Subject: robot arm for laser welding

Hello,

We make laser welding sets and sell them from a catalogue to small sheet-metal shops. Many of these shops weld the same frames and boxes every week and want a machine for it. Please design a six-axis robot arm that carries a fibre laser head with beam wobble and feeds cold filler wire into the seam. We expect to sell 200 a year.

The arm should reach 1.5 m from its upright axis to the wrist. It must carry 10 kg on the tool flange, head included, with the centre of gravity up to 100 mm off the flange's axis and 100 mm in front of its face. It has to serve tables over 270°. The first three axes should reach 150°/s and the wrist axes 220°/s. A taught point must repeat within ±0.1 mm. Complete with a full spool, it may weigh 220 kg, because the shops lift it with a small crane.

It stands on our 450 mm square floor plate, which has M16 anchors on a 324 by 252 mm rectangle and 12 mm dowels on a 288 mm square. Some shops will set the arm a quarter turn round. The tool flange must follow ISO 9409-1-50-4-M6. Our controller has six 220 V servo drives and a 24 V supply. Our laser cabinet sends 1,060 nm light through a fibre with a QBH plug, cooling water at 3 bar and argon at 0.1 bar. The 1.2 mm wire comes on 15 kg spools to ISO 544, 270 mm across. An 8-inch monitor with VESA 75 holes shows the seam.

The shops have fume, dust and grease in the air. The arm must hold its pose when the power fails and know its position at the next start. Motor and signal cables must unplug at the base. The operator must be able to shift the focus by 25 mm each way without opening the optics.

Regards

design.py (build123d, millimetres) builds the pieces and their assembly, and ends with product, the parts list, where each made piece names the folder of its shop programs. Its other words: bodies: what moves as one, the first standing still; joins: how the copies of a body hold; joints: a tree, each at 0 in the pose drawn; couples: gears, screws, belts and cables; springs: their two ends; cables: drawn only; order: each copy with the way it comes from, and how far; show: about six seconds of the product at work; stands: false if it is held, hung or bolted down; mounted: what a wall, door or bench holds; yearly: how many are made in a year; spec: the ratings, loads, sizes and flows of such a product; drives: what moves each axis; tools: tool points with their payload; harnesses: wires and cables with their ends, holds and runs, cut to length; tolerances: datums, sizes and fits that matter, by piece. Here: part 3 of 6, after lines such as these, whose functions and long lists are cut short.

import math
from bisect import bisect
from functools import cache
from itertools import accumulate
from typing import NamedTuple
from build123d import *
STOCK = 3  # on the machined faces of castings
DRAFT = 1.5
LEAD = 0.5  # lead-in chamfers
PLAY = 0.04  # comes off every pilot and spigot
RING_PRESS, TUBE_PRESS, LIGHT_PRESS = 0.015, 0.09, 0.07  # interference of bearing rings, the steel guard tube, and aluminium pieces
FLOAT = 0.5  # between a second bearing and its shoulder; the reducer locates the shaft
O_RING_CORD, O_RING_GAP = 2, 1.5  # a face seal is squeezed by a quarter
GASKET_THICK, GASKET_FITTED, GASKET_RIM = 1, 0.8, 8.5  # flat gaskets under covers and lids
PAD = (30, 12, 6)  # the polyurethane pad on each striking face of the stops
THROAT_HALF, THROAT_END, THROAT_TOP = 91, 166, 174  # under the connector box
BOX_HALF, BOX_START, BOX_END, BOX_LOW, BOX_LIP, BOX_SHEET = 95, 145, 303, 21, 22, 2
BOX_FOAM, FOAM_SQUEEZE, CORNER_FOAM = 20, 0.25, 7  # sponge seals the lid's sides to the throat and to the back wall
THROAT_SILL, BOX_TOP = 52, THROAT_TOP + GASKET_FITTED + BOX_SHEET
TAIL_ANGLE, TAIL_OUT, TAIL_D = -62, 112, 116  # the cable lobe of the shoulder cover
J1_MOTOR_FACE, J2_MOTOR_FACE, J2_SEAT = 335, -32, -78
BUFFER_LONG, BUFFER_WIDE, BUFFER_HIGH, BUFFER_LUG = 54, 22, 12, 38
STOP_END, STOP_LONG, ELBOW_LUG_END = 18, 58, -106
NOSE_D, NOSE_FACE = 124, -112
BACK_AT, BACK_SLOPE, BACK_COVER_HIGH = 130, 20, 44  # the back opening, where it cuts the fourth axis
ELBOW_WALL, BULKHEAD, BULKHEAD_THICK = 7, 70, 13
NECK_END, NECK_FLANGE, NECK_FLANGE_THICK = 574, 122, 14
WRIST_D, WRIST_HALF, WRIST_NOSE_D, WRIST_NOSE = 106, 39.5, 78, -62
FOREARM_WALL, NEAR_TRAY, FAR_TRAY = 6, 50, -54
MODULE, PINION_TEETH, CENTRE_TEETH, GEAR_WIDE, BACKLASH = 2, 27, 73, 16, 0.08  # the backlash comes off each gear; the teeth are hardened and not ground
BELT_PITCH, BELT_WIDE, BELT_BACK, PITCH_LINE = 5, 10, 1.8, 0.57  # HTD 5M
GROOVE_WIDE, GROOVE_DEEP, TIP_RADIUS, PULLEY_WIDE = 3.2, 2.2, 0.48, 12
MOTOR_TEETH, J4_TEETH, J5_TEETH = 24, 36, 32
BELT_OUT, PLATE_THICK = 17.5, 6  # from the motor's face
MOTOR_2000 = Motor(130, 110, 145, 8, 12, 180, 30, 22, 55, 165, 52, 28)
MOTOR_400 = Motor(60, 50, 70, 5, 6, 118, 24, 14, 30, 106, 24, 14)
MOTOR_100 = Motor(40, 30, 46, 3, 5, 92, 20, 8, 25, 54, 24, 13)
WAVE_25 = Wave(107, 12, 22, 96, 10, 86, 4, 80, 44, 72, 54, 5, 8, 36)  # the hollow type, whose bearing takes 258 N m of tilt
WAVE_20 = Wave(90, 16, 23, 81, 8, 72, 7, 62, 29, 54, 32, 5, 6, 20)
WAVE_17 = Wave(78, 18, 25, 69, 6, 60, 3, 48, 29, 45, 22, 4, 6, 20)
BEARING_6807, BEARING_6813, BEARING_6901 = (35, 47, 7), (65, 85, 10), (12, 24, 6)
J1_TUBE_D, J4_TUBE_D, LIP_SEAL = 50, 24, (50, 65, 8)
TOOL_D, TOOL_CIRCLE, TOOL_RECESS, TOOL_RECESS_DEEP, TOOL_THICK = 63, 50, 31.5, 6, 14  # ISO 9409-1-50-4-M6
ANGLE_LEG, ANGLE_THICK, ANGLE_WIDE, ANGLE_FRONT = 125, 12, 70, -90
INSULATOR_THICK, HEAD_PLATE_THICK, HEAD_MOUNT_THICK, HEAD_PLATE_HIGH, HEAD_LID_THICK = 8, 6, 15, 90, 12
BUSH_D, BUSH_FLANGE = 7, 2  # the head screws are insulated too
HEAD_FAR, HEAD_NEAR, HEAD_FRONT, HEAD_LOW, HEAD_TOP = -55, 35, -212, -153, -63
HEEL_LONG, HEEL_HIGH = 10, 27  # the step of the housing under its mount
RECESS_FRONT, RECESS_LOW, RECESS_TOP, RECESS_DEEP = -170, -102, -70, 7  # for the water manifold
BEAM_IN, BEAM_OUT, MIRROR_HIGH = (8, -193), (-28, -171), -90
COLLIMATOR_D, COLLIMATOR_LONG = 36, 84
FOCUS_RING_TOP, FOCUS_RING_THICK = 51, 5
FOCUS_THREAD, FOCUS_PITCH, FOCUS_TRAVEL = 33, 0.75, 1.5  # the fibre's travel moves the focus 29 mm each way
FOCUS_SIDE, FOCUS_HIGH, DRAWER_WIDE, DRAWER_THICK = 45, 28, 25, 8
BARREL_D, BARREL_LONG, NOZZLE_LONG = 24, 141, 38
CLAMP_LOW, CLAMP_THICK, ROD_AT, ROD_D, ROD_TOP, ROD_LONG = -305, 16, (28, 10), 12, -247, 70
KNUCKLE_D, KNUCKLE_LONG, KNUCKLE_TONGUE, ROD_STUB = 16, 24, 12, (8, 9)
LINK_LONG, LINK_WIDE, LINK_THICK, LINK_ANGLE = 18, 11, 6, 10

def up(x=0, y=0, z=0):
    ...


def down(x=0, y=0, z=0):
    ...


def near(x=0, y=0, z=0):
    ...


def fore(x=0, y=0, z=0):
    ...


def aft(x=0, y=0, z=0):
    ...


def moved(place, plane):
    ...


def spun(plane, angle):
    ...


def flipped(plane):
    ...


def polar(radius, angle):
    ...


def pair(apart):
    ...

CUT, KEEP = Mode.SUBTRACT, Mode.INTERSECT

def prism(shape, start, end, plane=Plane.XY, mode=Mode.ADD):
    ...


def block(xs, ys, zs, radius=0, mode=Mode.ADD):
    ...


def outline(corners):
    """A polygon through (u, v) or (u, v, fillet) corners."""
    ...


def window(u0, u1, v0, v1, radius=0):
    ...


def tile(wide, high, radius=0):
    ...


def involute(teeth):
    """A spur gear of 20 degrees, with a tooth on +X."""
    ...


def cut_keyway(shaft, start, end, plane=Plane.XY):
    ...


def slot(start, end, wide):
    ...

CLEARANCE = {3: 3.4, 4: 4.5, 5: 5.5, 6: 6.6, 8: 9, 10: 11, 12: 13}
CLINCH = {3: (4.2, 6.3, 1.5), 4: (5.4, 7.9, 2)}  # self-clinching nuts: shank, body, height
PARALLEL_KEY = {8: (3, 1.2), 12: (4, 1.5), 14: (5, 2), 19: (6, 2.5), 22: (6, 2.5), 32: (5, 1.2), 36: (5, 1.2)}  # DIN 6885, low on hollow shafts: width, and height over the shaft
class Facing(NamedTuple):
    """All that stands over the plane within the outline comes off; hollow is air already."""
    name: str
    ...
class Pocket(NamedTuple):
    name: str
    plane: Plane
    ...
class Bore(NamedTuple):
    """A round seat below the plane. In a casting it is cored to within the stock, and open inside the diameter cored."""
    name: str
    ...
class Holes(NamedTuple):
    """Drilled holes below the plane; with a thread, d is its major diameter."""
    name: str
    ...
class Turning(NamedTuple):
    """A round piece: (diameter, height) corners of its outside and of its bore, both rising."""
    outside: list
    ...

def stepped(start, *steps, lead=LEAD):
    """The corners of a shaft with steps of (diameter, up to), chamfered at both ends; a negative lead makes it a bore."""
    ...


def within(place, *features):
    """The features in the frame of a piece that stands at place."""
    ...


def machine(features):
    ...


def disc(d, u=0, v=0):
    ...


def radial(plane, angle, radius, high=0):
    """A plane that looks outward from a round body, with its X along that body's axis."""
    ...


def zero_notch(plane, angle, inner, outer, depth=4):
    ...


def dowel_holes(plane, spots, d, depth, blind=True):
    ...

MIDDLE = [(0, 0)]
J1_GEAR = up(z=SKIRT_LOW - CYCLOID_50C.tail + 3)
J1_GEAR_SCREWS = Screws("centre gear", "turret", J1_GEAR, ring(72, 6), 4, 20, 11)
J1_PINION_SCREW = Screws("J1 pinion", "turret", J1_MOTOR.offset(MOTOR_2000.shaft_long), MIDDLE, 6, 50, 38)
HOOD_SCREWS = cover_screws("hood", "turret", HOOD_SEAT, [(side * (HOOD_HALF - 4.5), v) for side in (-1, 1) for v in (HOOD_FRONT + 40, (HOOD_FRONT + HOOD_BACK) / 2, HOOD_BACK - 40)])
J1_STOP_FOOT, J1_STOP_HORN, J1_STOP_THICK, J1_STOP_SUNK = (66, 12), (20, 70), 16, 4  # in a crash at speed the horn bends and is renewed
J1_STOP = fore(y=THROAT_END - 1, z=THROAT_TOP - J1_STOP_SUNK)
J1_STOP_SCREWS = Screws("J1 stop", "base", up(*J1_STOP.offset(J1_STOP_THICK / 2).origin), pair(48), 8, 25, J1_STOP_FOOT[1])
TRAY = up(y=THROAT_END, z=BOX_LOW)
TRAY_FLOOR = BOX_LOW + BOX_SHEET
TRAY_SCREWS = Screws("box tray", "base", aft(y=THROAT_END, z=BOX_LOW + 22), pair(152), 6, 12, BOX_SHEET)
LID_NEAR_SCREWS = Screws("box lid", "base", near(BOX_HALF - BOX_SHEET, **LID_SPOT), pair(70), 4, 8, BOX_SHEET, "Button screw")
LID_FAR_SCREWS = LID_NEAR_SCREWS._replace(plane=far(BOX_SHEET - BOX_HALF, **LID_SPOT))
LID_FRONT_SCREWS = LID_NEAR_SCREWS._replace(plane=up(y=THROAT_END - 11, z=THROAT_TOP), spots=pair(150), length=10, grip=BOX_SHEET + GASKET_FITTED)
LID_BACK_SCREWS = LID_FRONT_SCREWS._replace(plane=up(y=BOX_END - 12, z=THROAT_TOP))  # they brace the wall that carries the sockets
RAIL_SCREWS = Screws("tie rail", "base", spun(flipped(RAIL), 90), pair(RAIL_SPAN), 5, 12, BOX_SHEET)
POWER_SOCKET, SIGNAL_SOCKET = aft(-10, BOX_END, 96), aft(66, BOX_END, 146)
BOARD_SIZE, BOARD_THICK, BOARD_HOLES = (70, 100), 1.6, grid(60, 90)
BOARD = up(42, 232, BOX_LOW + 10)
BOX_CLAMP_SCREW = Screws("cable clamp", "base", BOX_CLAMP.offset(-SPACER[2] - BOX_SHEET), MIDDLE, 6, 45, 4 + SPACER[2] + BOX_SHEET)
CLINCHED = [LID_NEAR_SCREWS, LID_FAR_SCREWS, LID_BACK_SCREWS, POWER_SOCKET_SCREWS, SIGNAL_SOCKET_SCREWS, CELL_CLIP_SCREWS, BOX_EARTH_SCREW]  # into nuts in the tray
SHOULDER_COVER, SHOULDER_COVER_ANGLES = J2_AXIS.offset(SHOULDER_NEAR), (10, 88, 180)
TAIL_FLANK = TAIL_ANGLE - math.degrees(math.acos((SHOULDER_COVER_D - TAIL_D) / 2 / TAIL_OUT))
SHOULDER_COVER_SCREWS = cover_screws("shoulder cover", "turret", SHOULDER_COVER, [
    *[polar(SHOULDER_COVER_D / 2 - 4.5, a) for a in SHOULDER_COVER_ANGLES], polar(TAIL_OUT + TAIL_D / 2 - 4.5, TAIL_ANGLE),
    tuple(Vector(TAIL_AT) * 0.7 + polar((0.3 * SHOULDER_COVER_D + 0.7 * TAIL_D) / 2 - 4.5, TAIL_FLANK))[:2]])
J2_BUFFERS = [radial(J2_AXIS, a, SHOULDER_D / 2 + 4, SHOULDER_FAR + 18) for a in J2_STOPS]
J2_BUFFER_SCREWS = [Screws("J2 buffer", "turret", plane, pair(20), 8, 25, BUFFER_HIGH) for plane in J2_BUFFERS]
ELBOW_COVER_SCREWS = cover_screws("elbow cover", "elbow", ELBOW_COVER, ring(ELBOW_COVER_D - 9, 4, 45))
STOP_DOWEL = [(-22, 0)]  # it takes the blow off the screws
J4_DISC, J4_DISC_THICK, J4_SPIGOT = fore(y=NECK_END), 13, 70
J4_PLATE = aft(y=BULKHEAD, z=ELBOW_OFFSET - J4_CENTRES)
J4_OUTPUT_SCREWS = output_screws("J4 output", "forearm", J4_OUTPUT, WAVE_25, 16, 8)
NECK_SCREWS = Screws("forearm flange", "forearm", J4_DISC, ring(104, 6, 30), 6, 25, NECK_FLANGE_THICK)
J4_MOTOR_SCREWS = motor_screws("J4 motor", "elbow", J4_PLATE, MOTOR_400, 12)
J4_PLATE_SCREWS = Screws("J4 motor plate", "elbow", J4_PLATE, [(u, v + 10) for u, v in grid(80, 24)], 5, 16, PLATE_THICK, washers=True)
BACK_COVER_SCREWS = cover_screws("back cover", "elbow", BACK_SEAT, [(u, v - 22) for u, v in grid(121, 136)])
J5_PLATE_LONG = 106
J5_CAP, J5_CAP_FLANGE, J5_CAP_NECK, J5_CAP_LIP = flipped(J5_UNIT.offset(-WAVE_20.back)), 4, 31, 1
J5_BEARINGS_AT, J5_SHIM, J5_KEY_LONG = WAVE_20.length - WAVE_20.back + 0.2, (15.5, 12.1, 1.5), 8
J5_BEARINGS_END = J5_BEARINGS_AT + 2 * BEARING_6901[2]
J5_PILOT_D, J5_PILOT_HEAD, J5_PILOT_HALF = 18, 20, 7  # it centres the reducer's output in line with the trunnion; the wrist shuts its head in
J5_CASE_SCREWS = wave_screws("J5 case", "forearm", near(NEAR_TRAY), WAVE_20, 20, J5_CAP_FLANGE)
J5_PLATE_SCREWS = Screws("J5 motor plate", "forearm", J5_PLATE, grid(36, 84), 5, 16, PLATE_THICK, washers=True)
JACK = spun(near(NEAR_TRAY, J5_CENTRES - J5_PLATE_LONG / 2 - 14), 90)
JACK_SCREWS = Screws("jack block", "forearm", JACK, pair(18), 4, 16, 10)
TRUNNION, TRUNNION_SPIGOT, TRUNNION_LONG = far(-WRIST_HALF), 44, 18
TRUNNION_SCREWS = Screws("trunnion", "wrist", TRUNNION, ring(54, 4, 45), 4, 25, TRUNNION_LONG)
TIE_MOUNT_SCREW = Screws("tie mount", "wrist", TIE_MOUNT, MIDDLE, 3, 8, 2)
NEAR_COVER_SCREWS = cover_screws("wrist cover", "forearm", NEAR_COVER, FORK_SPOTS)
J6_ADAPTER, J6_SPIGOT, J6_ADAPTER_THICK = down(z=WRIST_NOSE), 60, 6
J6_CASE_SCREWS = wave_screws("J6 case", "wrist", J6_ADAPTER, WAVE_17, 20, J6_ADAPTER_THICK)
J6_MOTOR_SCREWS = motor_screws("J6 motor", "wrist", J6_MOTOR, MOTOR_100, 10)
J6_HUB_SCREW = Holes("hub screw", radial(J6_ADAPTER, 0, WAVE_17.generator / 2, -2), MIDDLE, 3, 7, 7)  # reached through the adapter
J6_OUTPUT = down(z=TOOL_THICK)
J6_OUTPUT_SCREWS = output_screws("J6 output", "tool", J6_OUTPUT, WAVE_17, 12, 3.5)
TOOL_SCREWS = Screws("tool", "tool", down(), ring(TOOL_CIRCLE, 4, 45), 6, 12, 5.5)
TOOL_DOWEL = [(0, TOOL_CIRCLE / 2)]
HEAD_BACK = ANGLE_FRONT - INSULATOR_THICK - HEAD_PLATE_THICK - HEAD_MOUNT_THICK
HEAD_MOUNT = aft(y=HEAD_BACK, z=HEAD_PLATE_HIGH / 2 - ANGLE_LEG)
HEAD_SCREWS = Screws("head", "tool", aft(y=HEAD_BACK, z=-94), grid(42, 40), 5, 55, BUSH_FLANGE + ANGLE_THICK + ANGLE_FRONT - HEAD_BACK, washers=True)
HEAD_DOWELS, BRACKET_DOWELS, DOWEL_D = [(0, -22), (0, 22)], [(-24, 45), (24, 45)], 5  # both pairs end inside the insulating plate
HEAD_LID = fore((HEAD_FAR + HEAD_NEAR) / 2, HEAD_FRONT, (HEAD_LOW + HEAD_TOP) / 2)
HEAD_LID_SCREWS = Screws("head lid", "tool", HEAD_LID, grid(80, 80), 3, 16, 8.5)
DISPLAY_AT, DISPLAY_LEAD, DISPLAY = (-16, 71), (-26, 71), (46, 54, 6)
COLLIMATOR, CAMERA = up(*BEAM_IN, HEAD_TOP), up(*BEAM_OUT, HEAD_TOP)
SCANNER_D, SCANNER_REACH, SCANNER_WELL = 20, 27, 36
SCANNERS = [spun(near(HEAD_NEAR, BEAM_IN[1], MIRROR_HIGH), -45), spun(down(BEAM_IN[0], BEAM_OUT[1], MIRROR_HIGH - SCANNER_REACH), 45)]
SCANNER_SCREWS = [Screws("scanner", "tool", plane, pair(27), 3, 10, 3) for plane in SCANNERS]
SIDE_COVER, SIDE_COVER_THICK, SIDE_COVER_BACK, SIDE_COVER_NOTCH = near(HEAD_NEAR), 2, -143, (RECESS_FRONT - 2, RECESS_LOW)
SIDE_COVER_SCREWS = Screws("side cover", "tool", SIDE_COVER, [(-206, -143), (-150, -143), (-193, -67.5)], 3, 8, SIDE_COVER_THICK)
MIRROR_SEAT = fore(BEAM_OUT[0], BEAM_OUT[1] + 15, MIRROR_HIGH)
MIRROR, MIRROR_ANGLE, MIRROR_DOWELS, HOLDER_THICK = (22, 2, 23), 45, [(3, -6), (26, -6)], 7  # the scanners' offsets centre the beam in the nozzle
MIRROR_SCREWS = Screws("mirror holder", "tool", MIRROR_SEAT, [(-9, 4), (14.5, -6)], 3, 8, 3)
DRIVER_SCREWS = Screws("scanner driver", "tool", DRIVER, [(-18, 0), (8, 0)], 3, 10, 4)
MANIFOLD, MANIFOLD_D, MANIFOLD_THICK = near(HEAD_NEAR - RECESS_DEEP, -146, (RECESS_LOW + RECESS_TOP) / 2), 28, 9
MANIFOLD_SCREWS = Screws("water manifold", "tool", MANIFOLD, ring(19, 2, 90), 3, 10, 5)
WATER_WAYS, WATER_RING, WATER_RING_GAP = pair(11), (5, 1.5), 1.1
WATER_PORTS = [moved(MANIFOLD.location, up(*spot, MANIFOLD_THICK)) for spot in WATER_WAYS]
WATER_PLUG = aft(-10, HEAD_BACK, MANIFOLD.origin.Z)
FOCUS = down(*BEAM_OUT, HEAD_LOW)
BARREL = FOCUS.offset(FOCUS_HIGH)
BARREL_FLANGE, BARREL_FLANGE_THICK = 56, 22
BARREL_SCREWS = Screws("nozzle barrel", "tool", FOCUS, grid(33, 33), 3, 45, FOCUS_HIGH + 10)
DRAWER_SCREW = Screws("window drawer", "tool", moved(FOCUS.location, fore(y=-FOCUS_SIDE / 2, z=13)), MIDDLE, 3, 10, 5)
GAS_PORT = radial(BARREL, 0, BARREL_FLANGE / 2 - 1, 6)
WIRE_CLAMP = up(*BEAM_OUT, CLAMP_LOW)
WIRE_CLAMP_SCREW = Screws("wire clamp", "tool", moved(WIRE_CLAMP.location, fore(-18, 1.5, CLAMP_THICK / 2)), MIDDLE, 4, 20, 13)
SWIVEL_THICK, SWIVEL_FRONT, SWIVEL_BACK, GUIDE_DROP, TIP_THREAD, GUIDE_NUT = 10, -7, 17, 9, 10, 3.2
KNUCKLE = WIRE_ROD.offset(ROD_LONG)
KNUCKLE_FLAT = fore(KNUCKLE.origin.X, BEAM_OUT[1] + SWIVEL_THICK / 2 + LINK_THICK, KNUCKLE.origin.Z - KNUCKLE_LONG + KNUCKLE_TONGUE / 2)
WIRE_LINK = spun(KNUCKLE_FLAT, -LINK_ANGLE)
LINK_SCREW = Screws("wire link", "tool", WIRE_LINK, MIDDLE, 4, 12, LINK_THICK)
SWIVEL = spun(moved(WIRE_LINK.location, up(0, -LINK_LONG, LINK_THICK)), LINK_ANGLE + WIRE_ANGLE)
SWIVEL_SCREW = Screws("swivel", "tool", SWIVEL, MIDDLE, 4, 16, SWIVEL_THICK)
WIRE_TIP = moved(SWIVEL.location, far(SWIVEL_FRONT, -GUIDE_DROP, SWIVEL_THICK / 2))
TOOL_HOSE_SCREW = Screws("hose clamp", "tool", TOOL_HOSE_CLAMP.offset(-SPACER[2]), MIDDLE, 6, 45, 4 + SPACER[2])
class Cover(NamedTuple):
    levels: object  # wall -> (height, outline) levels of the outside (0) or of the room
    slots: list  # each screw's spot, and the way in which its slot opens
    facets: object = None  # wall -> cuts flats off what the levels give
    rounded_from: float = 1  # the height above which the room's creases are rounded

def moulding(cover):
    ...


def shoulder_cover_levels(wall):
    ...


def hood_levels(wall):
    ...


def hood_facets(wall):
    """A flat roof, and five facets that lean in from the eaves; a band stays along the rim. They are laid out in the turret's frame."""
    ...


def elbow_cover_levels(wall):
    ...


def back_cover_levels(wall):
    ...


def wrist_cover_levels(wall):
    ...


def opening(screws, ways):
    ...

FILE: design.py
SHOULDER_COVER_FORM = Cover(shoulder_cover_levels, opening(SHOULDER_COVER_SCREWS, (*SHOULDER_COVER_ANGLES, TAIL_ANGLE, TAIL_FLANK)))
HOOD_FORM = Cover(hood_levels, opening(HOOD_SCREWS, (180, 180, 180, 0, 0, 0)), hood_facets, 45)
ELBOW_COVER_FORM = Cover(elbow_cover_levels, opening(ELBOW_COVER_SCREWS, (45, 135, 225, 315)))
BACK_COVER_FORM = Cover(back_cover_levels, opening(BACK_COVER_SCREWS, (205, -25, 25, 155)), rounded_from=BACK_COVER_HIGH)
WRIST_COVER_FORM = Cover(wrist_cover_levels, opening(NEAR_COVER_SCREWS, (180, -90, 90, -88, 88, -70, 70)))


def make_shoulder_cover():
    return moulding(SHOULDER_COVER_FORM)


def make_motor_hood():
    return moulding(HOOD_FORM)


def make_elbow_cover():
    return moulding(ELBOW_COVER_FORM)


def make_back_cover():
    return moulding(BACK_COVER_FORM)


@cache
def make_wrist_cover():
    return moulding(WRIST_COVER_FORM)


def gasket_outline(cover):
    """A closed ring under the cover's rim, with an eye at each screw."""
    spots = [spot for spot, _ in cover.slots]
    with BuildSketch() as sketch:
        add(cover.levels(0)[0][1])
        add(cover.levels(GASKET_RIM)[0][1], mode=CUT)
        with Locations(*spots):
            Circle(6.5)
            Circle(CLEARANCE[4] / 2, mode=CUT)
        add(cover.levels(0.2)[0][1], mode=KEEP)
    return sketch.face()


def make_shoulder_gasket():
    return plate(gasket_outline(SHOULDER_COVER_FORM), GASKET_THICK)


def make_hood_gasket():
    return plate(gasket_outline(HOOD_FORM), GASKET_THICK)


def make_elbow_gasket():
    return plate(gasket_outline(ELBOW_COVER_FORM), GASKET_THICK)


def make_back_gasket():
    return plate(gasket_outline(BACK_COVER_FORM), GASKET_THICK)


@cache
def make_wrist_gasket():
    return plate(gasket_outline(WRIST_COVER_FORM), GASKET_THICK)


# ---------------------------------------------------------------- Gears, shafts and pulleys

KEY_START, KEY_END = 12, 34
PINION_TOP, PINION_END = 7, J1_MOTOR_FACE - J1_GEAR.origin.Z + 1
PINION_TEETH_AT = PINION_END - GEAR_WIDE - 2
PINION = Turning(stepped(PINION_TOP, (38, PINION_TEETH_AT), (MODULE * (PINION_TEETH + 2), PINION_END)),
                 stepped(PINION_TOP, (MOTOR_2000.shaft, MOTOR_2000.shaft_long), (CLEARANCE[6], MOTOR_2000.shaft_long + J1_PINION_SCREW.grip), (11, PINION_END), lead=-LEAD))
KEYWAY_RELIEF = Holes("keyway run-out", near(19, z=KEY_END + 4), MIDDLE, 8, 12)
CENTRE_GEAR_BORE = 58
CENTRE_GEAR = Turning(stepped(0, (MODULE * (CENTRE_TEETH + 2), GEAR_WIDE)), stepped(0, (CENTRE_GEAR_BORE, GEAR_WIDE), lead=-LEAD))
CENTRE_GEAR_CUTS = within(J1_GEAR, J1_GEAR_SCREWS.clear(GEAR_WIDE))


def cut_teeth(teeth, start, end):
    with BuildSketch() as gaps:
        Circle(MODULE * (teeth + 4) / 2)
        add(involute(teeth), mode=CUT)
    prism(gaps.sketch, start, end, mode=CUT)


def make_j1_pinion():
    with BuildPart() as part:
        PINION.add()
        cut_teeth(PINION_TEETH, PINION_TEETH_AT, PINION_END)
        KEYWAY_RELIEF.cut()
        cut_keyway(MOTOR_2000.shaft, PINION_TOP, KEY_END + 4)
    return part.part


def make_j1_centre_gear():
    with BuildPart() as part:
        CENTRE_GEAR.add()
        cut_teeth(CENTRE_TEETH, 0, GEAR_WIDE)
        machine(CENTRE_GEAR_CUTS)
    return part.part


def turned_piece(turning, cuts=()):
    with BuildPart() as part:
        turning.add()
        machine(cuts)
    return part.part


def set_screw_holes(d, high, wall=6, size=4):
    return [Holes("set screw", radial(up(), angle, d / 2, high), MIDDLE, size, wall + 1, wall + 1) for angle in (90, 180)]


J1_TUBE = Turning(stepped(0, (J1_TUBE_D + TUBE_PRESS, 145), lead=1), stepped(0, (J1_TUBE_D - 8, 145), lead=-1.5))
J4_TUBE_LONG, J4_TUBE_WALL, J4_TUBE_SEAT = 238, 2, 23
J4_TUBE = Turning(stepped(0, (J4_TUBE_D, J4_TUBE_LONG - J4_DISC_THICK - 1), (J4_TUBE_SEAT + LIGHT_PRESS, J4_TUBE_LONG)), stepped(0, (J4_TUBE_D - 2 * J4_TUBE_WALL, J4_TUBE_LONG), lead=-LEAD))
J4_DISC_FORM = Turning(stepped(-J4_DISC_THICK, (NECK_FLANGE, 0), (J4_SPIGOT - PLAY, 3)),
                       stepped(-J4_DISC_THICK, (WAVE_25.output, 2 - J4_DISC_THICK), (J4_TUBE_SEAT, 3), lead=-LEAD))
J4_DISC_CUTS = within(J4_DISC, J4_OUTPUT_SCREWS.clear(J4_DISC_THICK + 1), NECK_SCREWS.tapped(J4_DISC_THICK))
J4_INPUT_END, PULLEY_AT, PULLEY_HUB = NOSE_FACE + 55, BELT_OUT - 1, 6.5
J4_BEARING_AT = BULKHEAD - BEARING_6807[2] - 1  # against the shaft's shoulder, in a seat that is bored through
J4_PULLEY_BORE, J4_KEY_LONG, J4_KEY_SUNK = 32, 14, 1.8

J4_SHAFT = Turning(stepped(J4_INPUT_END - 12, (48, J4_INPUT_END + 5), (39, J4_BEARING_AT), (BEARING_6807[0] + 0.01, BULKHEAD + 1), (34, BULKHEAD + PULLEY_AT),
                           (J4_PULLEY_BORE - PLAY, BULKHEAD + PULLEY_AT + PULLEY_WIDE + PULLEY_HUB)),
                   stepped(J4_INPUT_END - 12, (WAVE_25.generator, J4_INPUT_END), (J4_TUBE_D + 2, BULKHEAD + PULLEY_AT + PULLEY_WIDE + PULLEY_HUB), lead=-LEAD))
J4_SHAFT_LOCKS = set_screw_holes(48, J4_INPUT_END - 6)
J4_KEY = radial(up(), 0, J4_PULLEY_BORE / 2, BULKHEAD + PULLEY_AT + (PULLEY_WIDE + PULLEY_HUB) / 2)
J4_KEY_WIDE, J4_KEY_PROUD = PARALLEL_KEY[J4_PULLEY_BORE]
J4_KEY_OUTLINE = slot(*pair(J4_KEY_LONG - J4_KEY_WIDE), J4_KEY_WIDE)
J4_SHAFT_KEYWAYS = [Pocket("pulley key seat", J4_KEY, J4_KEY_OUTLINE, J4_KEY_SUNK),
                    Pocket("wave generator keyway", radial(up(), 0, 24, J4_INPUT_END), slot((-14, 0), (-3, 0), J4_KEY_WIDE), 7)]
TRUNNION_FORM = Turning(stepped(-4, (TRUNNION_SPIGOT - PLAY, 0), (BEARING_6813[0] + 0.01, FLOAT - FAR_TRAY - WRIST_HALF), (70, TRUNNION_LONG)), stepped(-4, (35, TRUNNION_LONG), lead=-1.5))
TRUNNION_CUTS = within(TRUNNION, TRUNNION_SCREWS.clear(), TIE_MOUNT_SCREW.tapped())
J6_ADAPTER_FORM = Turning(stepped(-8, (J6_SPIGOT - PLAY, 0), (WAVE_17.flange, J6_ADAPTER_THICK)), stepped(-8, (MOTOR_100.pilot, 1), (WAVE_17.tail, J6_ADAPTER_THICK), lead=-LEAD))
J6_ADAPTER_CUTS = within(J6_ADAPTER, J6_CASE_SCREWS.clear(J6_ADAPTER_THICK), J6_MOTOR_SCREWS.tapped(),
                         Holes("hub screw access", J6_HUB_SCREW.plane.offset((J6_SPIGOT - WAVE_17.generator) / 2), MIDDLE, 3.2, 16))
TOOL_FLANGE_FORM = Turning(stepped(-2, (TOOL_D, TOOL_THICK)), stepped(-2, (WAVE_17.output, 0), (8, TOOL_THICK - TOOL_RECESS_DEEP), (TOOL_RECESS, TOOL_THICK), lead=-LEAD))
TOOL_FLANGE_CUTS = within(J6_OUTPUT, J6_OUTPUT_SCREWS.clear(TOOL_THICK - TOOL_RECESS_DEEP), TOOL_SCREWS.tapped(), dowel_holes(down(), TOOL_DOWEL, 6, 8),
                          zero_notch(down(), 0, TOOL_D / 2 - 4, TOOL_D / 2))
J5_CAP_LONG, J5_HUB_AT = J5_BEARINGS_END + J5_CAP_LIP, J5_BEARINGS_END + J5_SHIM[2]
J5_CAP_FORM = Turning(stepped(0, (WAVE_20.flange, J5_CAP_FLANGE), (WAVE_20.tail + 8, J5_BEARINGS_AT + 2.5), (J5_CAP_NECK, J5_CAP_LONG)),
                      [(WAVE_20.tail + 2 * LEAD, 0), (WAVE_20.tail, LEAD), (WAVE_20.tail, J5_BEARINGS_AT), (BEARING_6901[1] + 2 * LEAD, J5_BEARINGS_AT),
                       *stepped(J5_BEARINGS_AT + LEAD, (BEARING_6901[1] - RING_PRESS, J5_BEARINGS_END), (BEARING_6901[1] - 3, J5_CAP_LONG), lead=0)])
J5_CAP_CUTS = within(J5_CAP, J5_CASE_SCREWS.clear()._replace(depth=J5_CAP_FLANGE))
J5_KEY_WIDE, J5_KEY_PROUD = PARALLEL_KEY[BEARING_6901[0]]
J5_KEY = radial(J5_CAP, 0, BEARING_6901[0] / 2 + J5_KEY_PROUD - J5_KEY_WIDE, J5_HUB_AT + J5_KEY_LONG / 2 + 0.1)
J5_KEY_OUTLINE = slot(*pair(J5_KEY_LONG - J5_KEY_WIDE), J5_KEY_WIDE)
J5_PILOT = Turning(stepped(-J5_PILOT_HALF, (J5_PILOT_HEAD + 2 * RING_PRESS, -FLOAT), (J5_PILOT_D - PLAY / 2, J5_PILOT_HALF)))


def make_j1_guard_tube():
    return turned_piece(J1_TUBE)


def make_j4_guard_tube():
    return turned_piece(J4_TUBE)


def make_j4_output_disc():
    return turned_piece(J4_DISC_FORM, J4_DISC_CUTS)


def make_j4_drive_shaft():
    return turned_piece(J4_SHAFT, J4_SHAFT_KEYWAYS + J4_SHAFT_LOCKS)


def make_j4_key():
    return plate(J4_KEY_OUTLINE, J4_KEY_SUNK + J4_KEY_PROUD)


def make_j5_bearing_cap():
    return turned_piece(J5_CAP_FORM, J5_CAP_CUTS)


def make_j5_key():
    return plate(J5_KEY_OUTLINE, J5_KEY_WIDE)


def make_j5_pilot():
    return turned_piece(J5_PILOT)


def make_trunnion():
    return turned_piece(TRUNNION_FORM, TRUNNION_CUTS)


def make_j6_adapter():
    return turned_piece(J6_ADAPTER_FORM, J6_ADAPTER_CUTS)


def make_tool_flange():
    return turned_piece(TOOL_FLANGE_FORM, TOOL_FLANGE_CUTS)


def pulley_d(teeth):
    return round(teeth * BELT_PITCH / math.pi - 2 * PITCH_LINE, 2)


class Pulley(NamedTuple):
    teeth: int
    start: float  # of the teeth
    blank: Turning
    holes: list
    keyed: float  # the shaft that it is keyed to


def driven_pulley(teeth, bore, wall, *recess):
    long, hub = PULLEY_WIDE + PULLEY_HUB, bore + 2 * wall
    blank = Turning(stepped(0, (pulley_d(teeth), PULLEY_WIDE), (hub, long)), stepped(0, *recess, (bore, long), lead=-0.3))
    return Pulley(teeth, 0, blank, set_screw_holes(hub, long - 4, wall), bore)


PULLEY_FLANGE, PULLEY_FLANGE_THICK, PULLEY_SPIGOT = 44, 1.5, 28
PULLEY_END = PULLEY_AT + PULLEY_WIDE + 2.5
MOTOR_PULLEY = Pulley(MOTOR_TEETH, PULLEY_AT, Turning(
    stepped(7, (26, PULLEY_AT - PULLEY_FLANGE_THICK), (PULLEY_FLANGE, PULLEY_AT), (pulley_d(MOTOR_TEETH), PULLEY_AT + PULLEY_WIDE), (PULLEY_SPIGOT + LIGHT_PRESS, PULLEY_END), lead=0.3),
    stepped(7, (MOTOR_400.shaft, PULLEY_END), lead=-0.3)), set_screw_holes(26, 11), MOTOR_400.shaft)
J4_PULLEY = driven_pulley(J4_TEETH, J4_PULLEY_BORE, 6)
J5_HUB_WALL, J5_RECESS = 14, round(WAVE_20.back - WAVE_20.front + J5_HUB_AT - PULLEY_AT, 1)  # its teeth reach over the bearing cap
J5_PULLEY = driven_pulley(J5_TEETH, BEARING_6901[0], J5_HUB_WALL, (J5_CAP_NECK + 2, J5_RECESS))
PULLEY_RING = Turning([(PULLEY_FLANGE - 2, 0), (PULLEY_FLANGE, 1), (PULLEY_FLANGE, 2)], stepped(0, (PULLEY_SPIGOT, 2), lead=0))


def groove_centres(teeth):
    """Of the HTD 5M groove on +X: the centres of its bottom, and of the tip radius that joins it to the rim."""
    rim, apart = pulley_d(teeth) / 2, GROOVE_WIDE / 2 + TIP_RADIUS
    bottom, out = rim - GROOVE_DEEP + GROOVE_WIDE / 2, rim - TIP_RADIUS
    return Vector(bottom, 0), Vector(polar(out, math.degrees(math.acos((bottom ** 2 + out ** 2 - apart ** 2) / (2 * bottom * out)))))


def groove_outline(teeth):
    bottom, tip = groove_centres(teeth)
    flank, rim = tip + (bottom - tip).normalized() * TIP_RADIUS, tip + tip.normalized() * TIP_RADIUS
    with BuildSketch() as sketch:
        with BuildLine():
            ThreePointArc(flank, bottom - (GROOVE_WIDE / 2, 0), (flank.X, -flank.Y))
            mirror(RadiusArc(rim, flank, TIP_RADIUS), Plane.XZ)
            Polyline(rim, (rim.X + 1, rim.Y), (rim.X + 1, -rim.Y), (rim.X, -rim.Y))
        make_face()
    return sketch.face()


def toothed(pulley):
    with BuildPart() as part:
        pulley.blank.add()
        with BuildSketch(up(z=pulley.start)):
            with PolarLocations(0, pulley.teeth):
                add(groove_outline(pulley.teeth))
        extrude(amount=PULLEY_WIDE, dir=(0, 0, 1), mode=CUT)
        machine(pulley.holes)
        cut_keyway(pulley.keyed, 0, PULLEY_END)
    return part.part


@cache
def make_motor_pulley():
    return toothed(MOTOR_PULLEY)


@cache
def make_pulley_ring():
    return turned_piece(PULLEY_RING)


def make_j4_pulley():
    return toothed(J4_PULLEY)


def make_j5_pulley():
    return toothed(J5_PULLEY)


def slotted(shape, screws):
    """A motor plate as the laser cuts it: slots for tensioning, and the pilot with stock."""
    with BuildSketch() as sketch:
        add(shape)
        Circle(MOTOR_400.pilot / 2 - 1, mode=CUT)
        with Locations(*screws.spots):
            SlotCenterToCenter(4, CLEARANCE[screws.size], rotation=90, mode=CUT)
    return sketch.face()


J4_PLATE_FLAT = slotted(outline([(-31, -31, 10), (31, -31, 10), (48, -11, 10), (48, 34, 10), (-48, 34, 10), (-48, -11, 10)]), J4_PLATE_SCREWS)
J5_PLATE_FLAT = slotted(tile(62, J5_PLATE_LONG, 14), J5_PLATE_SCREWS)
MOTOR_PLATE_CUTS = [Bore("motor pilot", down(), MOTOR_400.pilot, PLATE_THICK, MOTOR_400.pilot - 2, LEAD), *within(J4_PLATE, J4_MOTOR_SCREWS.tapped(PLATE_THICK))]


def plate(shape, thick, cuts=()):
    with BuildPart() as part:
        prism(shape, 0, thick)
        machine(cuts)
    return part.part


def make_j4_motor_plate():
    return plate(J4_PLATE_FLAT, PLATE_THICK, MOTOR_PLATE_CUTS)


def make_j5_motor_plate():
    return plate(J5_PLATE_FLAT, PLATE_THICK, MOTOR_PLATE_CUTS)


JACK_SIZE = (28, 15, JACK_SCREWS.grip)
JACK_THREAD = Holes("jack screw", aft(y=JACK_SIZE[1] / 2, z=4), MIDDLE, 4, JACK_SIZE[1], JACK_SIZE[1])
JACK_CUTS = [*within(JACK, JACK_SCREWS.clear()), JACK_THREAD]


def make_jack_block():
    return plate(tile(*JACK_SIZE[:2]), JACK_SIZE[2], JACK_CUTS)


# ---------------------------------------------------------------- Stops

BUFFER_CUTS = within(J2_BUFFERS[0], J2_BUFFER_SCREWS[0].clear())
STOP_CUTS = [*BUFFER_CUTS, dowel_holes(spun(down(), 180), STOP_DOWEL, 8, 8)]
J1_STOP_CUTS = within(J1_STOP, J1_STOP_SCREWS.clear())


def j1_stop_outline():
    (foot, low), (horn, high) = J1_STOP_FOOT, J1_STOP_HORN
    right = [(foot / 2, 0, 0.5), (foot / 2, low, 1), (horn / 2, low, 6.5), (horn / 2, high, 1)]
    return outline(right + [(-u, v, r) for u, v, r in reversed(right)])


def stop_outline(long):
    return window(STOP_END - long, STOP_END, -BUFFER_WIDE / 2, BUFFER_WIDE / 2)


@cache
def make_stop_block():
    return plate(stop_outline(STOP_LONG), BUFFER_HIGH, STOP_CUTS)


@cache
def make_buffer_block():
    return plate(stop_outline(BUFFER_LONG), BUFFER_HIGH, BUFFER_CUTS)


def make_j1_stop():
    return plate(j1_stop_outline(), J1_STOP_THICK, J1_STOP_CUTS)


@cache
def make_stop_pad():
    return plate(tile(*PAD[:2]), PAD[2])


# ---------------------------------------------------------------- Connector box


def channel(start, end, leg, t):
    """A sheet's section: a floor from start to end, and a leg at each end, bent at a radius of one thickness."""
    return outline([(start, leg), (start, 0, 2 * t), (end, 0, 2 * t), (end, leg), (end - t, leg), (end - t, t, t), (start + t, t, t), (start + t, leg)])


TRAY_LONG, TRAY_HALF, TRAY_FRONT, TRAY_BACK = BOX_END - THROAT_END, BOX_HALF - BOX_SHEET, 46, THROAT_TOP - BOX_LOW
TRAY_RETURN = (20, 90, 6)  # the lip on top of the back wall: length, half width, and how far down it is narrowed
TRAY_RELIEF = (19, 22, 6)  # from each end: the notch, the lip; the notch's depth. They drain the floor
TRAY_WAY = window(-60, 60, THROAT_SILL - BOX_LOW - 6, TRAY_FRONT + 10, 6)  # the front flange stays below the sill that the harness passes
POWER_CUTOUT, SIGNAL_CUTOUT = (112, 35), 21
TRAY_CUTOUTS = [(moved(TRAY.location.inverse(), socket), shape) for socket, shape in ((POWER_SOCKET, tile(*POWER_CUTOUT, 2)), (SIGNAL_SOCKET, disc(SIGNAL_CUTOUT)))]
TRAY_HOLES = within(TRAY, *[Holes("clinch nuts", screws.plane, screws.spots, CLINCH[screws.size][0], BOX_SHEET) for screws in CLINCHED],
                    TRAY_SCREWS.clear(), BOX_CLAMP_SCREW.clear(BOX_SHEET), Holes("standoffs", BOARD.offset(BOX_SHEET - 10), BOARD_HOLES, CLINCH[3][0], BOX_SHEET))
LID = down(y=BOX_START, z=BOX_TOP)
LID_LONG, LID_SIDE = BOX_END - BOX_START, BOX_TOP - BOX_LOW
LID_HOLES = within(LID, *[screws.clear() for screws in (LID_NEAR_SCREWS, LID_FAR_SCREWS, LID_FRONT_SCREWS, LID_BACK_SCREWS, RAIL_SCREWS)])
LID_NOTCH = tile(J1_STOP_FOOT[0] + 2, 2 * (THROAT_END - BOX_START) - 1, 1)  # the lid comes off with the J1 stop in place


def make_box_tray():
    t, (notch, lip, deep), (back, half, narrowed) = BOX_SHEET, TRAY_RELIEF, TRAY_RETURN
    side_view = outline([(0, TRAY_FRONT), (0, 0, 2 * t), (TRAY_LONG, 0, 2 * t), (TRAY_LONG, TRAY_BACK, 2 * t), (TRAY_LONG - back, TRAY_BACK), (TRAY_LONG - back, TRAY_BACK - t),
                         (TRAY_LONG - t, TRAY_BACK - t, t), (TRAY_LONG - t, t, t), (t, t, t), (t, TRAY_FRONT)])
    with BuildPart() as part:
        prism(side_view, 0.5 - TRAY_HALF, TRAY_HALF - 0.5, near())
        for side in (-1, 1):
            prism(Pos(side * TRAY_HALF, TRAY_LONG / 2) * tile(2 * deep, TRAY_LONG - 2 * notch), 0, t, mode=CUT)
            prism(Pos(side * TRAY_HALF, TRAY_LONG) * tile(2 * (TRAY_HALF - half), 3 * back), TRAY_BACK - narrowed, TRAY_BACK, mode=CUT)
        prism(channel(-TRAY_HALF, TRAY_HALF, BOX_LIP, t), lip, TRAY_LONG - lip, aft())
        for plane, shape in TRAY_CUTOUTS:
            prism(shape, -t, 0, plane, CUT)
        prism(TRAY_WAY, 0, t, aft(), CUT)
        machine(TRAY_HOLES)
    return part.part


def make_box_lid():
    with BuildPart() as part:
        prism(channel(-BOX_HALF, BOX_HALF, LID_SIDE, BOX_SHEET), 0, LID_LONG, aft())
        prism(LID_NOTCH, 0, BOX_SHEET, mode=CUT)
        machine(LID_HOLES)
    return part.part


def box_gasket_outline():
    """A strip of sponge, tapered like the gap between the throat's drafted side and the lid."""
    side = lambda high: THROAT_HALF - (high + STOCK) * math.tan(math.radians(DRAFT))
    free = lambda high: side(high) + (TRAY_HALF - side(high)) / (1 - FOAM_SQUEEZE)
    low, top = BOX_LOW + 8, THROAT_TOP
    return outline([(side(low), low), (free(low), low), (free(top), top), (side(top), top)])


@cache
def make_box_gasket():
    return plate(box_gasket_outline(), BOX_FOAM)


def corner_gasket_outline():
    """A strip of sponge that closes a back corner from floor to roof, stepped round the lip of the back wall."""
    inner = TRAY_HALF - CORNER_FOAM * (1 - FOAM_SQUEEZE)
    outer, lip, under = inner + CORNER_FOAM, TRAY_RETURN[1], THROAT_TOP - BOX_SHEET
    return outline([(inner, TRAY_FLOOR), (outer, TRAY_FLOOR), (outer, BOX_TOP - BOX_SHEET, 2), (lip, BOX_TOP - BOX_SHEET), (lip, under), (inner, under)])


@cache
def make_corner_gasket():
    return plate(corner_gasket_outline(), BOX_FOAM)


def lid_gasket_outline():
    """A frame under the roof: it lies on the throat and on the back wall's lip, and hugs the J1 stop."""
    half, stop = TRAY_HALF - BOX_SHEET, J1_STOP.origin.Y - BOX_START
    with BuildSketch() as sketch:
        add(window(-half, half, 0, LID_LONG - BOX_SHEET, 1))
        add(window(10 - half, half - 10, stop + 8, LID_LONG - TRAY_RETURN[0], 4), mode=CUT)
        Rectangle(J1_STOP_FOOT[0], 2 * stop, mode=CUT)
        with Locations(*[LID.to_local_coords(s.plane.from_local_coords((*spot, s.grip))) for s in (LID_FRONT_SCREWS, LID_BACK_SCREWS) for spot in s.spots]):
            Circle(CLEARANCE[4] / 2, mode=CUT)
    return sketch.face()


def make_lid_gasket():
    return plate(lid_gasket_outline(), GASKET_THICK)


def make_encoder_board():
    return plate(tile(*BOARD_SIZE), BOARD_THICK, [Holes("screws", up(z=BOARD_THICK), BOARD_HOLES, 3.2, BOARD_THICK)])


# ---------------------------------------------------------------- Welding head

ANGLE_SECTION = [(ANGLE_FRONT + y, -z) for y, z in ((0, 0), (0, ANGLE_LEG), (ANGLE_THICK, ANGLE_LEG), (ANGLE_THICK, ANGLE_THICK), (ANGLE_LEG, ANGLE_THICK), (ANGLE_LEG, 0))]
ANGLE_CUTS = [TOOL_SCREWS.clear(ANGLE_THICK), Holes("dowel", up(), TOOL_DOWEL, 6, ANGLE_THICK, reamed=True), Bore("pilot seat", up(), TOOL_RECESS, 5, None, LEAD),
              Holes("head screws", aft(y=ANGLE_FRONT + ANGLE_THICK, z=HEAD_SCREWS.plane.origin.Z), HEAD_SCREWS.spots, BUSH_D, ANGLE_THICK),
              dowel_holes(HEAD_SCREWS.plane.offset(HEAD_SCREWS.grip - BUSH_FLANGE), BRACKET_DOWELS, DOWEL_D, ANGLE_THICK, False)]
TOOL_PILOT = Turning(stepped(-5, (TOOL_RECESS - PLAY, TOOL_RECESS_DEEP - 0.5)), stepped(-5, (16, TOOL_RECESS_DEEP - 0.5), lead=0))
HEAD_PLATE_SIZE = (ANGLE_WIDE, HEAD_PLATE_HIGH)


def head_plate_cuts(thick, dowels):
    return within(HEAD_MOUNT, HEAD_SCREWS.clear(thick), dowel_holes(HEAD_SCREWS.plane.offset(thick), dowels, DOWEL_D, thick, False))


HEAD_MOUNT_CUTS, HEAD_PLATE_CUTS = (head_plate_cuts(thick, HEAD_DOWELS) for thick in (HEAD_MOUNT_THICK, HEAD_PLATE_THICK))
INSULATOR_CUTS = head_plate_cuts(INSULATOR_THICK, HEAD_DOWELS + BRACKET_DOWELS)


def make_head_bracket():
    with BuildPart() as part:
        prism(outline(ANGLE_SECTION), -ANGLE_WIDE / 2, ANGLE_WIDE / 2, near())
        machine(ANGLE_CUTS)
    return part.part


def make_tool_pilot():
    return turned_piece(TOOL_PILOT)


def make_insulating_plate():
    return plate(tile(*HEAD_PLATE_SIZE), INSULATOR_THICK, INSULATOR_CUTS)


def make_head_plate():
    return plate(tile(*HEAD_PLATE_SIZE), HEAD_PLATE_THICK, HEAD_PLATE_CUTS)


def make_head_mount():
    return plate(tile(*HEAD_PLATE_SIZE), HEAD_MOUNT_THICK, HEAD_MOUNT_CUTS)


CHAMBER = (HEAD_NEAR - HEAD_FAR - 22, 28, 8.5)
CHAMBER_MOUTH = fore((HEAD_FAR + HEAD_NEAR) / 2, HEAD_FRONT, MIRROR_HIGH)
GASKET_WIDE = 4  # it keeps fume off the mirrors


def chamber_outline(more=0):
    wide, high, radius = CHAMBER
    return tile(wide + 2 * more, high + 2 * more, radius + more)


HEAD_CUTS = [
    Pocket("mirror chamber", CHAMBER_MOUTH, chamber_outline(), MIRROR_SEAT.origin.Y - HEAD_FRONT),
    dowel_holes(MIRROR_SEAT, MIRROR_DOWELS, DOWEL_D, 6),
    HEAD_LID_SCREWS.tapped(),
    Holes("collimator", COLLIMATOR, MIDDLE, 24, 17, 17, fine=1),
    Holes("camera", CAMERA, MIDDLE, 16, 17, 17, fine=1),
    DRIVER_SCREWS.tapped(),
    Holes("beam", FOCUS, MIDDLE, 20, MIRROR_HIGH - HEAD_LOW - 10),
    Bore("scanner well", down(BEAM_IN[0], BEAM_OUT[1], HEAD_LOW), SCANNER_WELL, SCANNERS[1].origin.Z - HEAD_LOW),
    *[Holes("scanner seat", plane, MIDDLE, SCANNER_D, 17, reamed=True) for plane in SCANNERS],
    SIDE_COVER_SCREWS.tapped(),
    BARREL_SCREWS.tapped(),
    Pocket("manifold recess", SIDE_COVER, window(RECESS_FRONT, HEAD_BACK + HEEL_LONG + 8, RECESS_LOW, RECESS_TOP, 5.5), RECESS_DEEP),
    Holes("water ways", MANIFOLD, WATER_WAYS, 4, MANIFOLD.origin.X - WATER_PLUG.origin.X + 3, blind=True),
    MANIFOLD_SCREWS.tapped(),
    Pocket("mount seat", aft(y=HEAD_BACK + HEEL_LONG), window(-HEAD_NEAR - 12, 12 - HEAD_FAR, HEAD_LOW + HEEL_HIGH, HEAD_TOP + 12, 10.5), HEEL_LONG),
    Holes("water cross way", WATER_PLUG, MIDDLE, 5, HEAD_BACK - WATER_PORTS[0].origin.Y + 1, 7, True),
    HEAD_SCREWS.tapped(),
    dowel_holes(HEAD_SCREWS.plane, HEAD_DOWELS, DOWEL_D, 10),
    *[screws.tapped() for screws in (*SCANNER_SCREWS, MIRROR_SCREWS, TOOL_HOSE_SCREW)],
]
HOLDER_OUTLINE = window(-14.5, 32, -12, 12, 6)
HOLDER_CUTS = [Pocket("mirror seat", spun(up(z=HOLDER_THICK), MIRROR_ANGLE), window(-26, 26, 0, 26, 6.2), HOLDER_THICK - MIRROR_SCREWS.grip),
               *within(MIRROR_SEAT, MIRROR_SCREWS.clear(HOLDER_THICK)), dowel_holes(up(z=HOLDER_THICK), MIRROR_DOWELS, DOWEL_D, HOLDER_THICK, False)]
HEAD_LID_OUTLINE = outline([(-45, -45, 1), (45, -45, 1), (45, 45, 1), (12, 45, 5), (12, 101, 3), (-45, 101, 3)])
HEAD_LID_CUTS = [Pocket("display", up(*DISPLAY_AT, HEAD_LID_THICK), tile(DISPLAY[0] + 0.4, DISPLAY[1] + 0.4, 3.2), DISPLAY[2]),
                 Holes("display lead", up(*DISPLAY_LEAD, HEAD_LID_THICK - DISPLAY[2]), MIDDLE, 14, HEAD_LID_THICK - DISPLAY[2]),
                 *within(HEAD_LID, HEAD_LID_SCREWS.clear(HEAD_LID_THICK), Pocket("gasket recess", flipped(CHAMBER_MOUTH), chamber_outline(GASKET_WIDE + 0.3), GASKET_FITTED))]


def make_head_body():
    with BuildPart() as part:
        block((HEAD_FAR, HEAD_NEAR), (HEAD_FRONT, HEAD_BACK + HEEL_LONG), (HEAD_LOW, HEAD_TOP))
        machine(HEAD_CUTS)
    return part.part


MANIFOLD_FORM = Turning(stepped(0, (MANIFOLD_D, MANIFOLD_THICK)))
MANIFOLD_CUTS = [Holes("ports", down(), WATER_WAYS, 5, MANIFOLD_THICK, MANIFOLD_THICK, sink=(WATER_RING[0] + 2 * WATER_RING[1], WATER_RING_GAP)),
                 *within(MANIFOLD, MANIFOLD_SCREWS.clear(MANIFOLD_THICK))]


def make_water_manifold():
    return turned_piece(MANIFOLD_FORM, MANIFOLD_CUTS)


def side_cover_flat():
    front, (step, high) = HEAD_FRONT - HEAD_LID_THICK, SIDE_COVER_NOTCH
    with BuildSketch() as sketch:
        add(outline([(front, HEAD_LOW, 1), (SIDE_COVER_BACK, HEAD_LOW, 1), (SIDE_COVER_BACK, high, 1), (step, high, 3), (step, HEAD_TOP, 1), (front, HEAD_TOP, 1)]))
        with Locations((BEAM_IN[1], MIRROR_HIGH)):
            Circle(SCANNER_WELL / 2, mode=CUT)
        with Locations(*SIDE_COVER_SCREWS.spots):
            Circle(CLEARANCE[3] / 2, mode=CUT)
    return sketch.face()


def make_side_cover():
    return plate(side_cover_flat(), SIDE_COVER_THICK)


def make_mirror_holder():
    return plate(HOLDER_OUTLINE, HOLDER_THICK, HOLDER_CUTS)


def make_head_lid():
    return plate(HEAD_LID_OUTLINE, HEAD_LID_THICK, HEAD_LID_CUTS)


def make_head_gasket():
    with BuildPart() as part:
        prism(chamber_outline(GASKET_WIDE), 0, GASKET_THICK)
        prism(chamber_outline(), 0, GASKET_THICK, mode=CUT)
    return part.part


def threaded_end(d, pitch, long):
    """The corners of a male thread that ends at height 0, with its relief."""
    root = d - 1.6 * pitch
    return [(root, -long), (d, 0.8 * pitch - long), (d, -2 * pitch), (root, -2 * pitch), (root, 0)]


# The collimating lens is screwed in by its cell; O-rings hold the focusing lens and the window on their seats
LENS_D, LENS_THICK, LENS_RING, THREAD_LONG = 25.4, 6, 21, 10
LENS_SEAT, CELL_THREAD, LENS_CELL = 42, 22, (25, 28)
WINDOW, WINDOW_RING, WINDOW_SEAT, WINDOW_GAP = (20, 2), (17, 1.5), 4.7, 1.2
RETAINER_THICK = WINDOW_SEAT + 0.1 - WINDOW[1] - WINDOW_GAP  # it covers the window's O-ring, and its ramp leads it under the edge of the slot
RETAINER_FORM = Turning([(16.6, -0.9), (16.6, 0), (WINDOW[0] - 0.1, 0), (WINDOW[0] - 0.1, RETAINER_THICK - 0.7), (17.5, RETAINER_THICK)], stepped(-0.9, (14, RETAINER_THICK), lead=0))
# The sleeve with the fibre socket slides and turns on the tube. The ring under it sets the focus; two set screws lock its height and the way that the fibre points
SLEEVE_BORE, SLEEVE_LONG, TUBE_TOP = 30, COLLIMATOR_LONG - FOCUS_RING_TOP, COLLIMATOR_LONG - THREAD_LONG - FOCUS_TRAVEL - 0.5
RING_STOP, RING_THREAD_END, RING_ROOT = FOCUS_RING_TOP - FOCUS_RING_THICK - FOCUS_TRAVEL, FOCUS_RING_TOP + FOCUS_TRAVEL, FOCUS_THREAD - 1.6 * FOCUS_PITCH
COLLIMATOR_FORM = Turning([*threaded_end(24, 1, THREAD_LONG), *stepped(0, (COLLIMATOR_D - 1, RING_STOP), (RING_ROOT, RING_STOP + 2), (FOCUS_THREAD, RING_THREAD_END - 0.6), lead=0),
                           (RING_ROOT, RING_THREAD_END), (SLEEVE_BORE - PLAY, RING_THREAD_END), (SLEEVE_BORE - PLAY, TUBE_TOP - LEAD), (SLEEVE_BORE - 1, TUBE_TOP)],
                          stepped(-THREAD_LONG, (17, LENS_SEAT - THREAD_LONG - 3), (CELL_THREAD - 1, LENS_SEAT - THREAD_LONG - 1), (CELL_THREAD, LENS_SEAT), (LENS_CELL[0], TUBE_TOP), lead=0))
FOCUS_RING_FORM = Turning(stepped(-FOCUS_RING_THICK, (COLLIMATOR_D + 3, 0)), stepped(-FOCUS_RING_THICK, (FOCUS_THREAD, 0), lead=0))

SLEEVE_FORM = Turning(stepped(0, (COLLIMATOR_D + 2, SLEEVE_LONG)),
                      [(FOCUS_THREAD + 0.5, 0), (FOCUS_THREAD + 0.5, 2 * FOCUS_TRAVEL), *stepped(2 * FOCUS_TRAVEL + 1.5, (SLEEVE_BORE, SLEEVE_LONG - THREAD_LONG), (27, SLEEVE_LONG), lead=0)])
SLEEVE_LOCKS = set_screw_holes(COLLIMATOR_D + 2, 12, 4, 3)
FOCUS_OUTLINE = tile(FOCUS_SIDE, FOCUS_SIDE, 2)
FOCUS_CUTS = [Bore("lens seat", down(), LENS_D + 0.1, LENS_THICK + O_RING_GAP, None, 0.3),
              Pocket("drawer slot", up(z=FOCUS_HIGH), window(-DRAWER_WIDE / 2, DRAWER_WIDE / 2, -FOCUS_SIDE / 2 - 6, 13, 4.2), DRAWER_THICK),
              Holes("beam", up(z=FOCUS_HIGH - DRAWER_THICK), MIDDLE, 16, FOCUS_HIGH - DRAWER_THICK - LENS_THICK),
              *within(FOCUS, BARREL_SCREWS.clear(FOCUS_HIGH), DRAWER_SCREW.tapped())]
DRAWER = FOCUS.offset(FOCUS_HIGH)
DRAWER_LIP, DRAWER_HIGH = DRAWER_SCREW.grip, 20
DRAWER_OUTLINE = outline([(0.1 - DRAWER_WIDE / 2, -FOCUS_SIDE / 2 - DRAWER_LIP, 1), (DRAWER_WIDE / 2 - 0.1, -FOCUS_SIDE / 2 - DRAWER_LIP, 1),
                          (DRAWER_WIDE / 2 - 0.1, 12.6, 4.5), (0.1 - DRAWER_WIDE / 2, 12.6, 4.5)])
DRAWER_TOP = down(z=0.1 - DRAWER_THICK)
DRAWER_CUTS = [Pocket("step", down(z=-DRAWER_HIGH), window(-20, 20, -FOCUS_SIDE / 2, 20, 5.5), DRAWER_HIGH - DRAWER_THICK + 0.1),
               Bore("window seat", DRAWER_TOP, WINDOW[0] + 0.1, WINDOW_SEAT, None, 0.3), Holes("beam", DRAWER_TOP.offset(-WINDOW_SEAT), MIDDLE, 16, DRAWER_THICK - WINDOW_SEAT),
               *within(DRAWER, DRAWER_SCREW.clear())]
BARREL_FLANGE_FORM = Turning(stepped(0, (BARREL_FLANGE, BARREL_FLANGE_THICK), lead=1), stepped(0, (17, 8), (23, 10), (24, BARREL_FLANGE_THICK), lead=0))
BARREL_FLANGE_CUTS = within(BARREL, BARREL_SCREWS._replace(plane=BARREL, grip=BARREL_SCREWS.grip - FOCUS_HIGH).clear(BARREL_FLANGE_THICK),
                            Facing("gas port", GAS_PORT, tile(44, 24, 6), high=2), Holes("gas way", GAS_PORT, MIDDLE, 5, 20, 7))
BARREL_TUBE_LONG = BARREL_LONG - BARREL_FLANGE_THICK
BARREL_FORM = Turning([*threaded_end(24, 1, THREAD_LONG), (32, 0), (32, 4), (BARREL_D, 38), (BARREL_D, BARREL_TUBE_LONG - LEAD), (BARREL_D - 1, BARREL_TUBE_LONG)],
                      stepped(-THREAD_LONG, (15, BARREL_TUBE_LONG - 12), (16, BARREL_TUBE_LONG), lead=0))
NOZZLE_FORM = Turning([*threaded_end(16, 1, THREAD_LONG), (22, 0), (22, 6), (18, 16), (14, 17), (11, NOZZLE_LONG)], stepped(-THREAD_LONG, (8, NOZZLE_LONG), lead=0))


def make_collimator_tube():
    return turned_piece(COLLIMATOR_FORM)


def make_focus_ring():
    return turned_piece(FOCUS_RING_FORM)


def make_focus_sleeve():
    return turned_piece(SLEEVE_FORM, SLEEVE_LOCKS)


def make_focus_block():
    return plate(FOCUS_OUTLINE, FOCUS_HIGH, FOCUS_CUTS)


def make_window_drawer():
    with BuildPart() as part:
        prism(DRAWER_OUTLINE, -DRAWER_HIGH, 0)
        machine(DRAWER_CUTS)
    return part.part


def make_window_retainer():
    return turned_piece(RETAINER_FORM)


def make_barrel_flange():
    return turned_piece(BARREL_FLANGE_FORM, BARREL_FLANGE_CUTS)


def make_nozzle_barrel():
    return turned_piece(BARREL_FORM)


def make_nozzle():
    return turned_piece(NOZZLE_FORM)


CLAMP_OUTLINE = outline([(-24, -10, 1), (-12, -10, 4.5), (-6, -17, 8), (14, -17, 10), (40, 0, 6), (40, 20, 6), (-4, 20, 10), (-12, 10, 4.5), (-24, 10, 1)])
ROD_LOCK = Holes("rod lock", near(40, ROD_AT[1], CLAMP_THICK / 2), MIDDLE, 4, 7, 7)
CLAMP_CUTS = [Holes("barrel", up(z=CLAMP_THICK), MIDDLE, BARREL_D, CLAMP_THICK, reamed=True), Holes("rod", up(z=CLAMP_THICK), [ROD_AT], ROD_D, CLAMP_THICK, reamed=True), ROD_LOCK,
              *within(WIRE_CLAMP, WIRE_CLAMP_SCREW.clear(11.5)._replace(depth=8.5), WIRE_CLAMP_SCREW.tapped(8.5))]
CLAMP_SLIT = 3
ROD_FORM = Turning(stepped(0, (ROD_D - PLAY, ROD_LONG), (ROD_STUB[0] - PLAY, ROD_LONG + ROD_STUB[1])))
KNUCKLE_FORM = Turning(stepped(0, (KNUCKLE_D, KNUCKLE_LONG), lead=1))
KNUCKLE_SOCKET = Holes("socket", down(), MIDDLE, ROD_STUB[0], ROD_STUB[1] + 0.5, blind=True)
KNUCKLE_LOCK = Holes("knuckle lock", aft(y=KNUCKLE_D / 2, z=5), MIDDLE, 4, 5, 5)
KNUCKLE_CUTS = [*within(KNUCKLE, Facing("tongue", KNUCKLE_FLAT, window(-20, 20, -20, KNUCKLE_TONGUE / 2, 6), high=KNUCKLE_D / 2 + 2), LINK_SCREW.tapped(KNUCKLE_D / 2 - 1)), KNUCKLE_LOCK]
LINK_OUTLINE = slot((0, 0), (0, -LINK_LONG), LINK_WIDE)
LINK_CUTS = within(WIRE_LINK, LINK_SCREW.clear(), SWIVEL_SCREW.tapped(LINK_THICK))
SWIVEL_OUTLINE = outline([(SWIVEL_FRONT, -GUIDE_DROP - 4.5, 1), (SWIVEL_BACK, -GUIDE_DROP - 4.5, 1), (SWIVEL_BACK, 4.5 - GUIDE_DROP, 1), (5, 4.5 - GUIDE_DROP, 3.5), (5, 5, 4.5),
                          (SWIVEL_FRONT, 5, 4.5)])
GUIDE_BORE, GUIDE_THREAD, GUIDE_SUNK = 2, 6, SWIVEL_BACK - SWIVEL_FRONT - TIP_THREAD
GUIDE_THREADS = (GUIDE_SUNK + 3, GUIDE_THREAD + 1)
SWIVEL_CUTS = within(SWIVEL, SWIVEL_SCREW.clear(), Holes("tip and guide", WIRE_TIP, MIDDLE, 6, TIP_THREAD + GUIDE_SUNK, TIP_THREAD + GUIDE_SUNK))
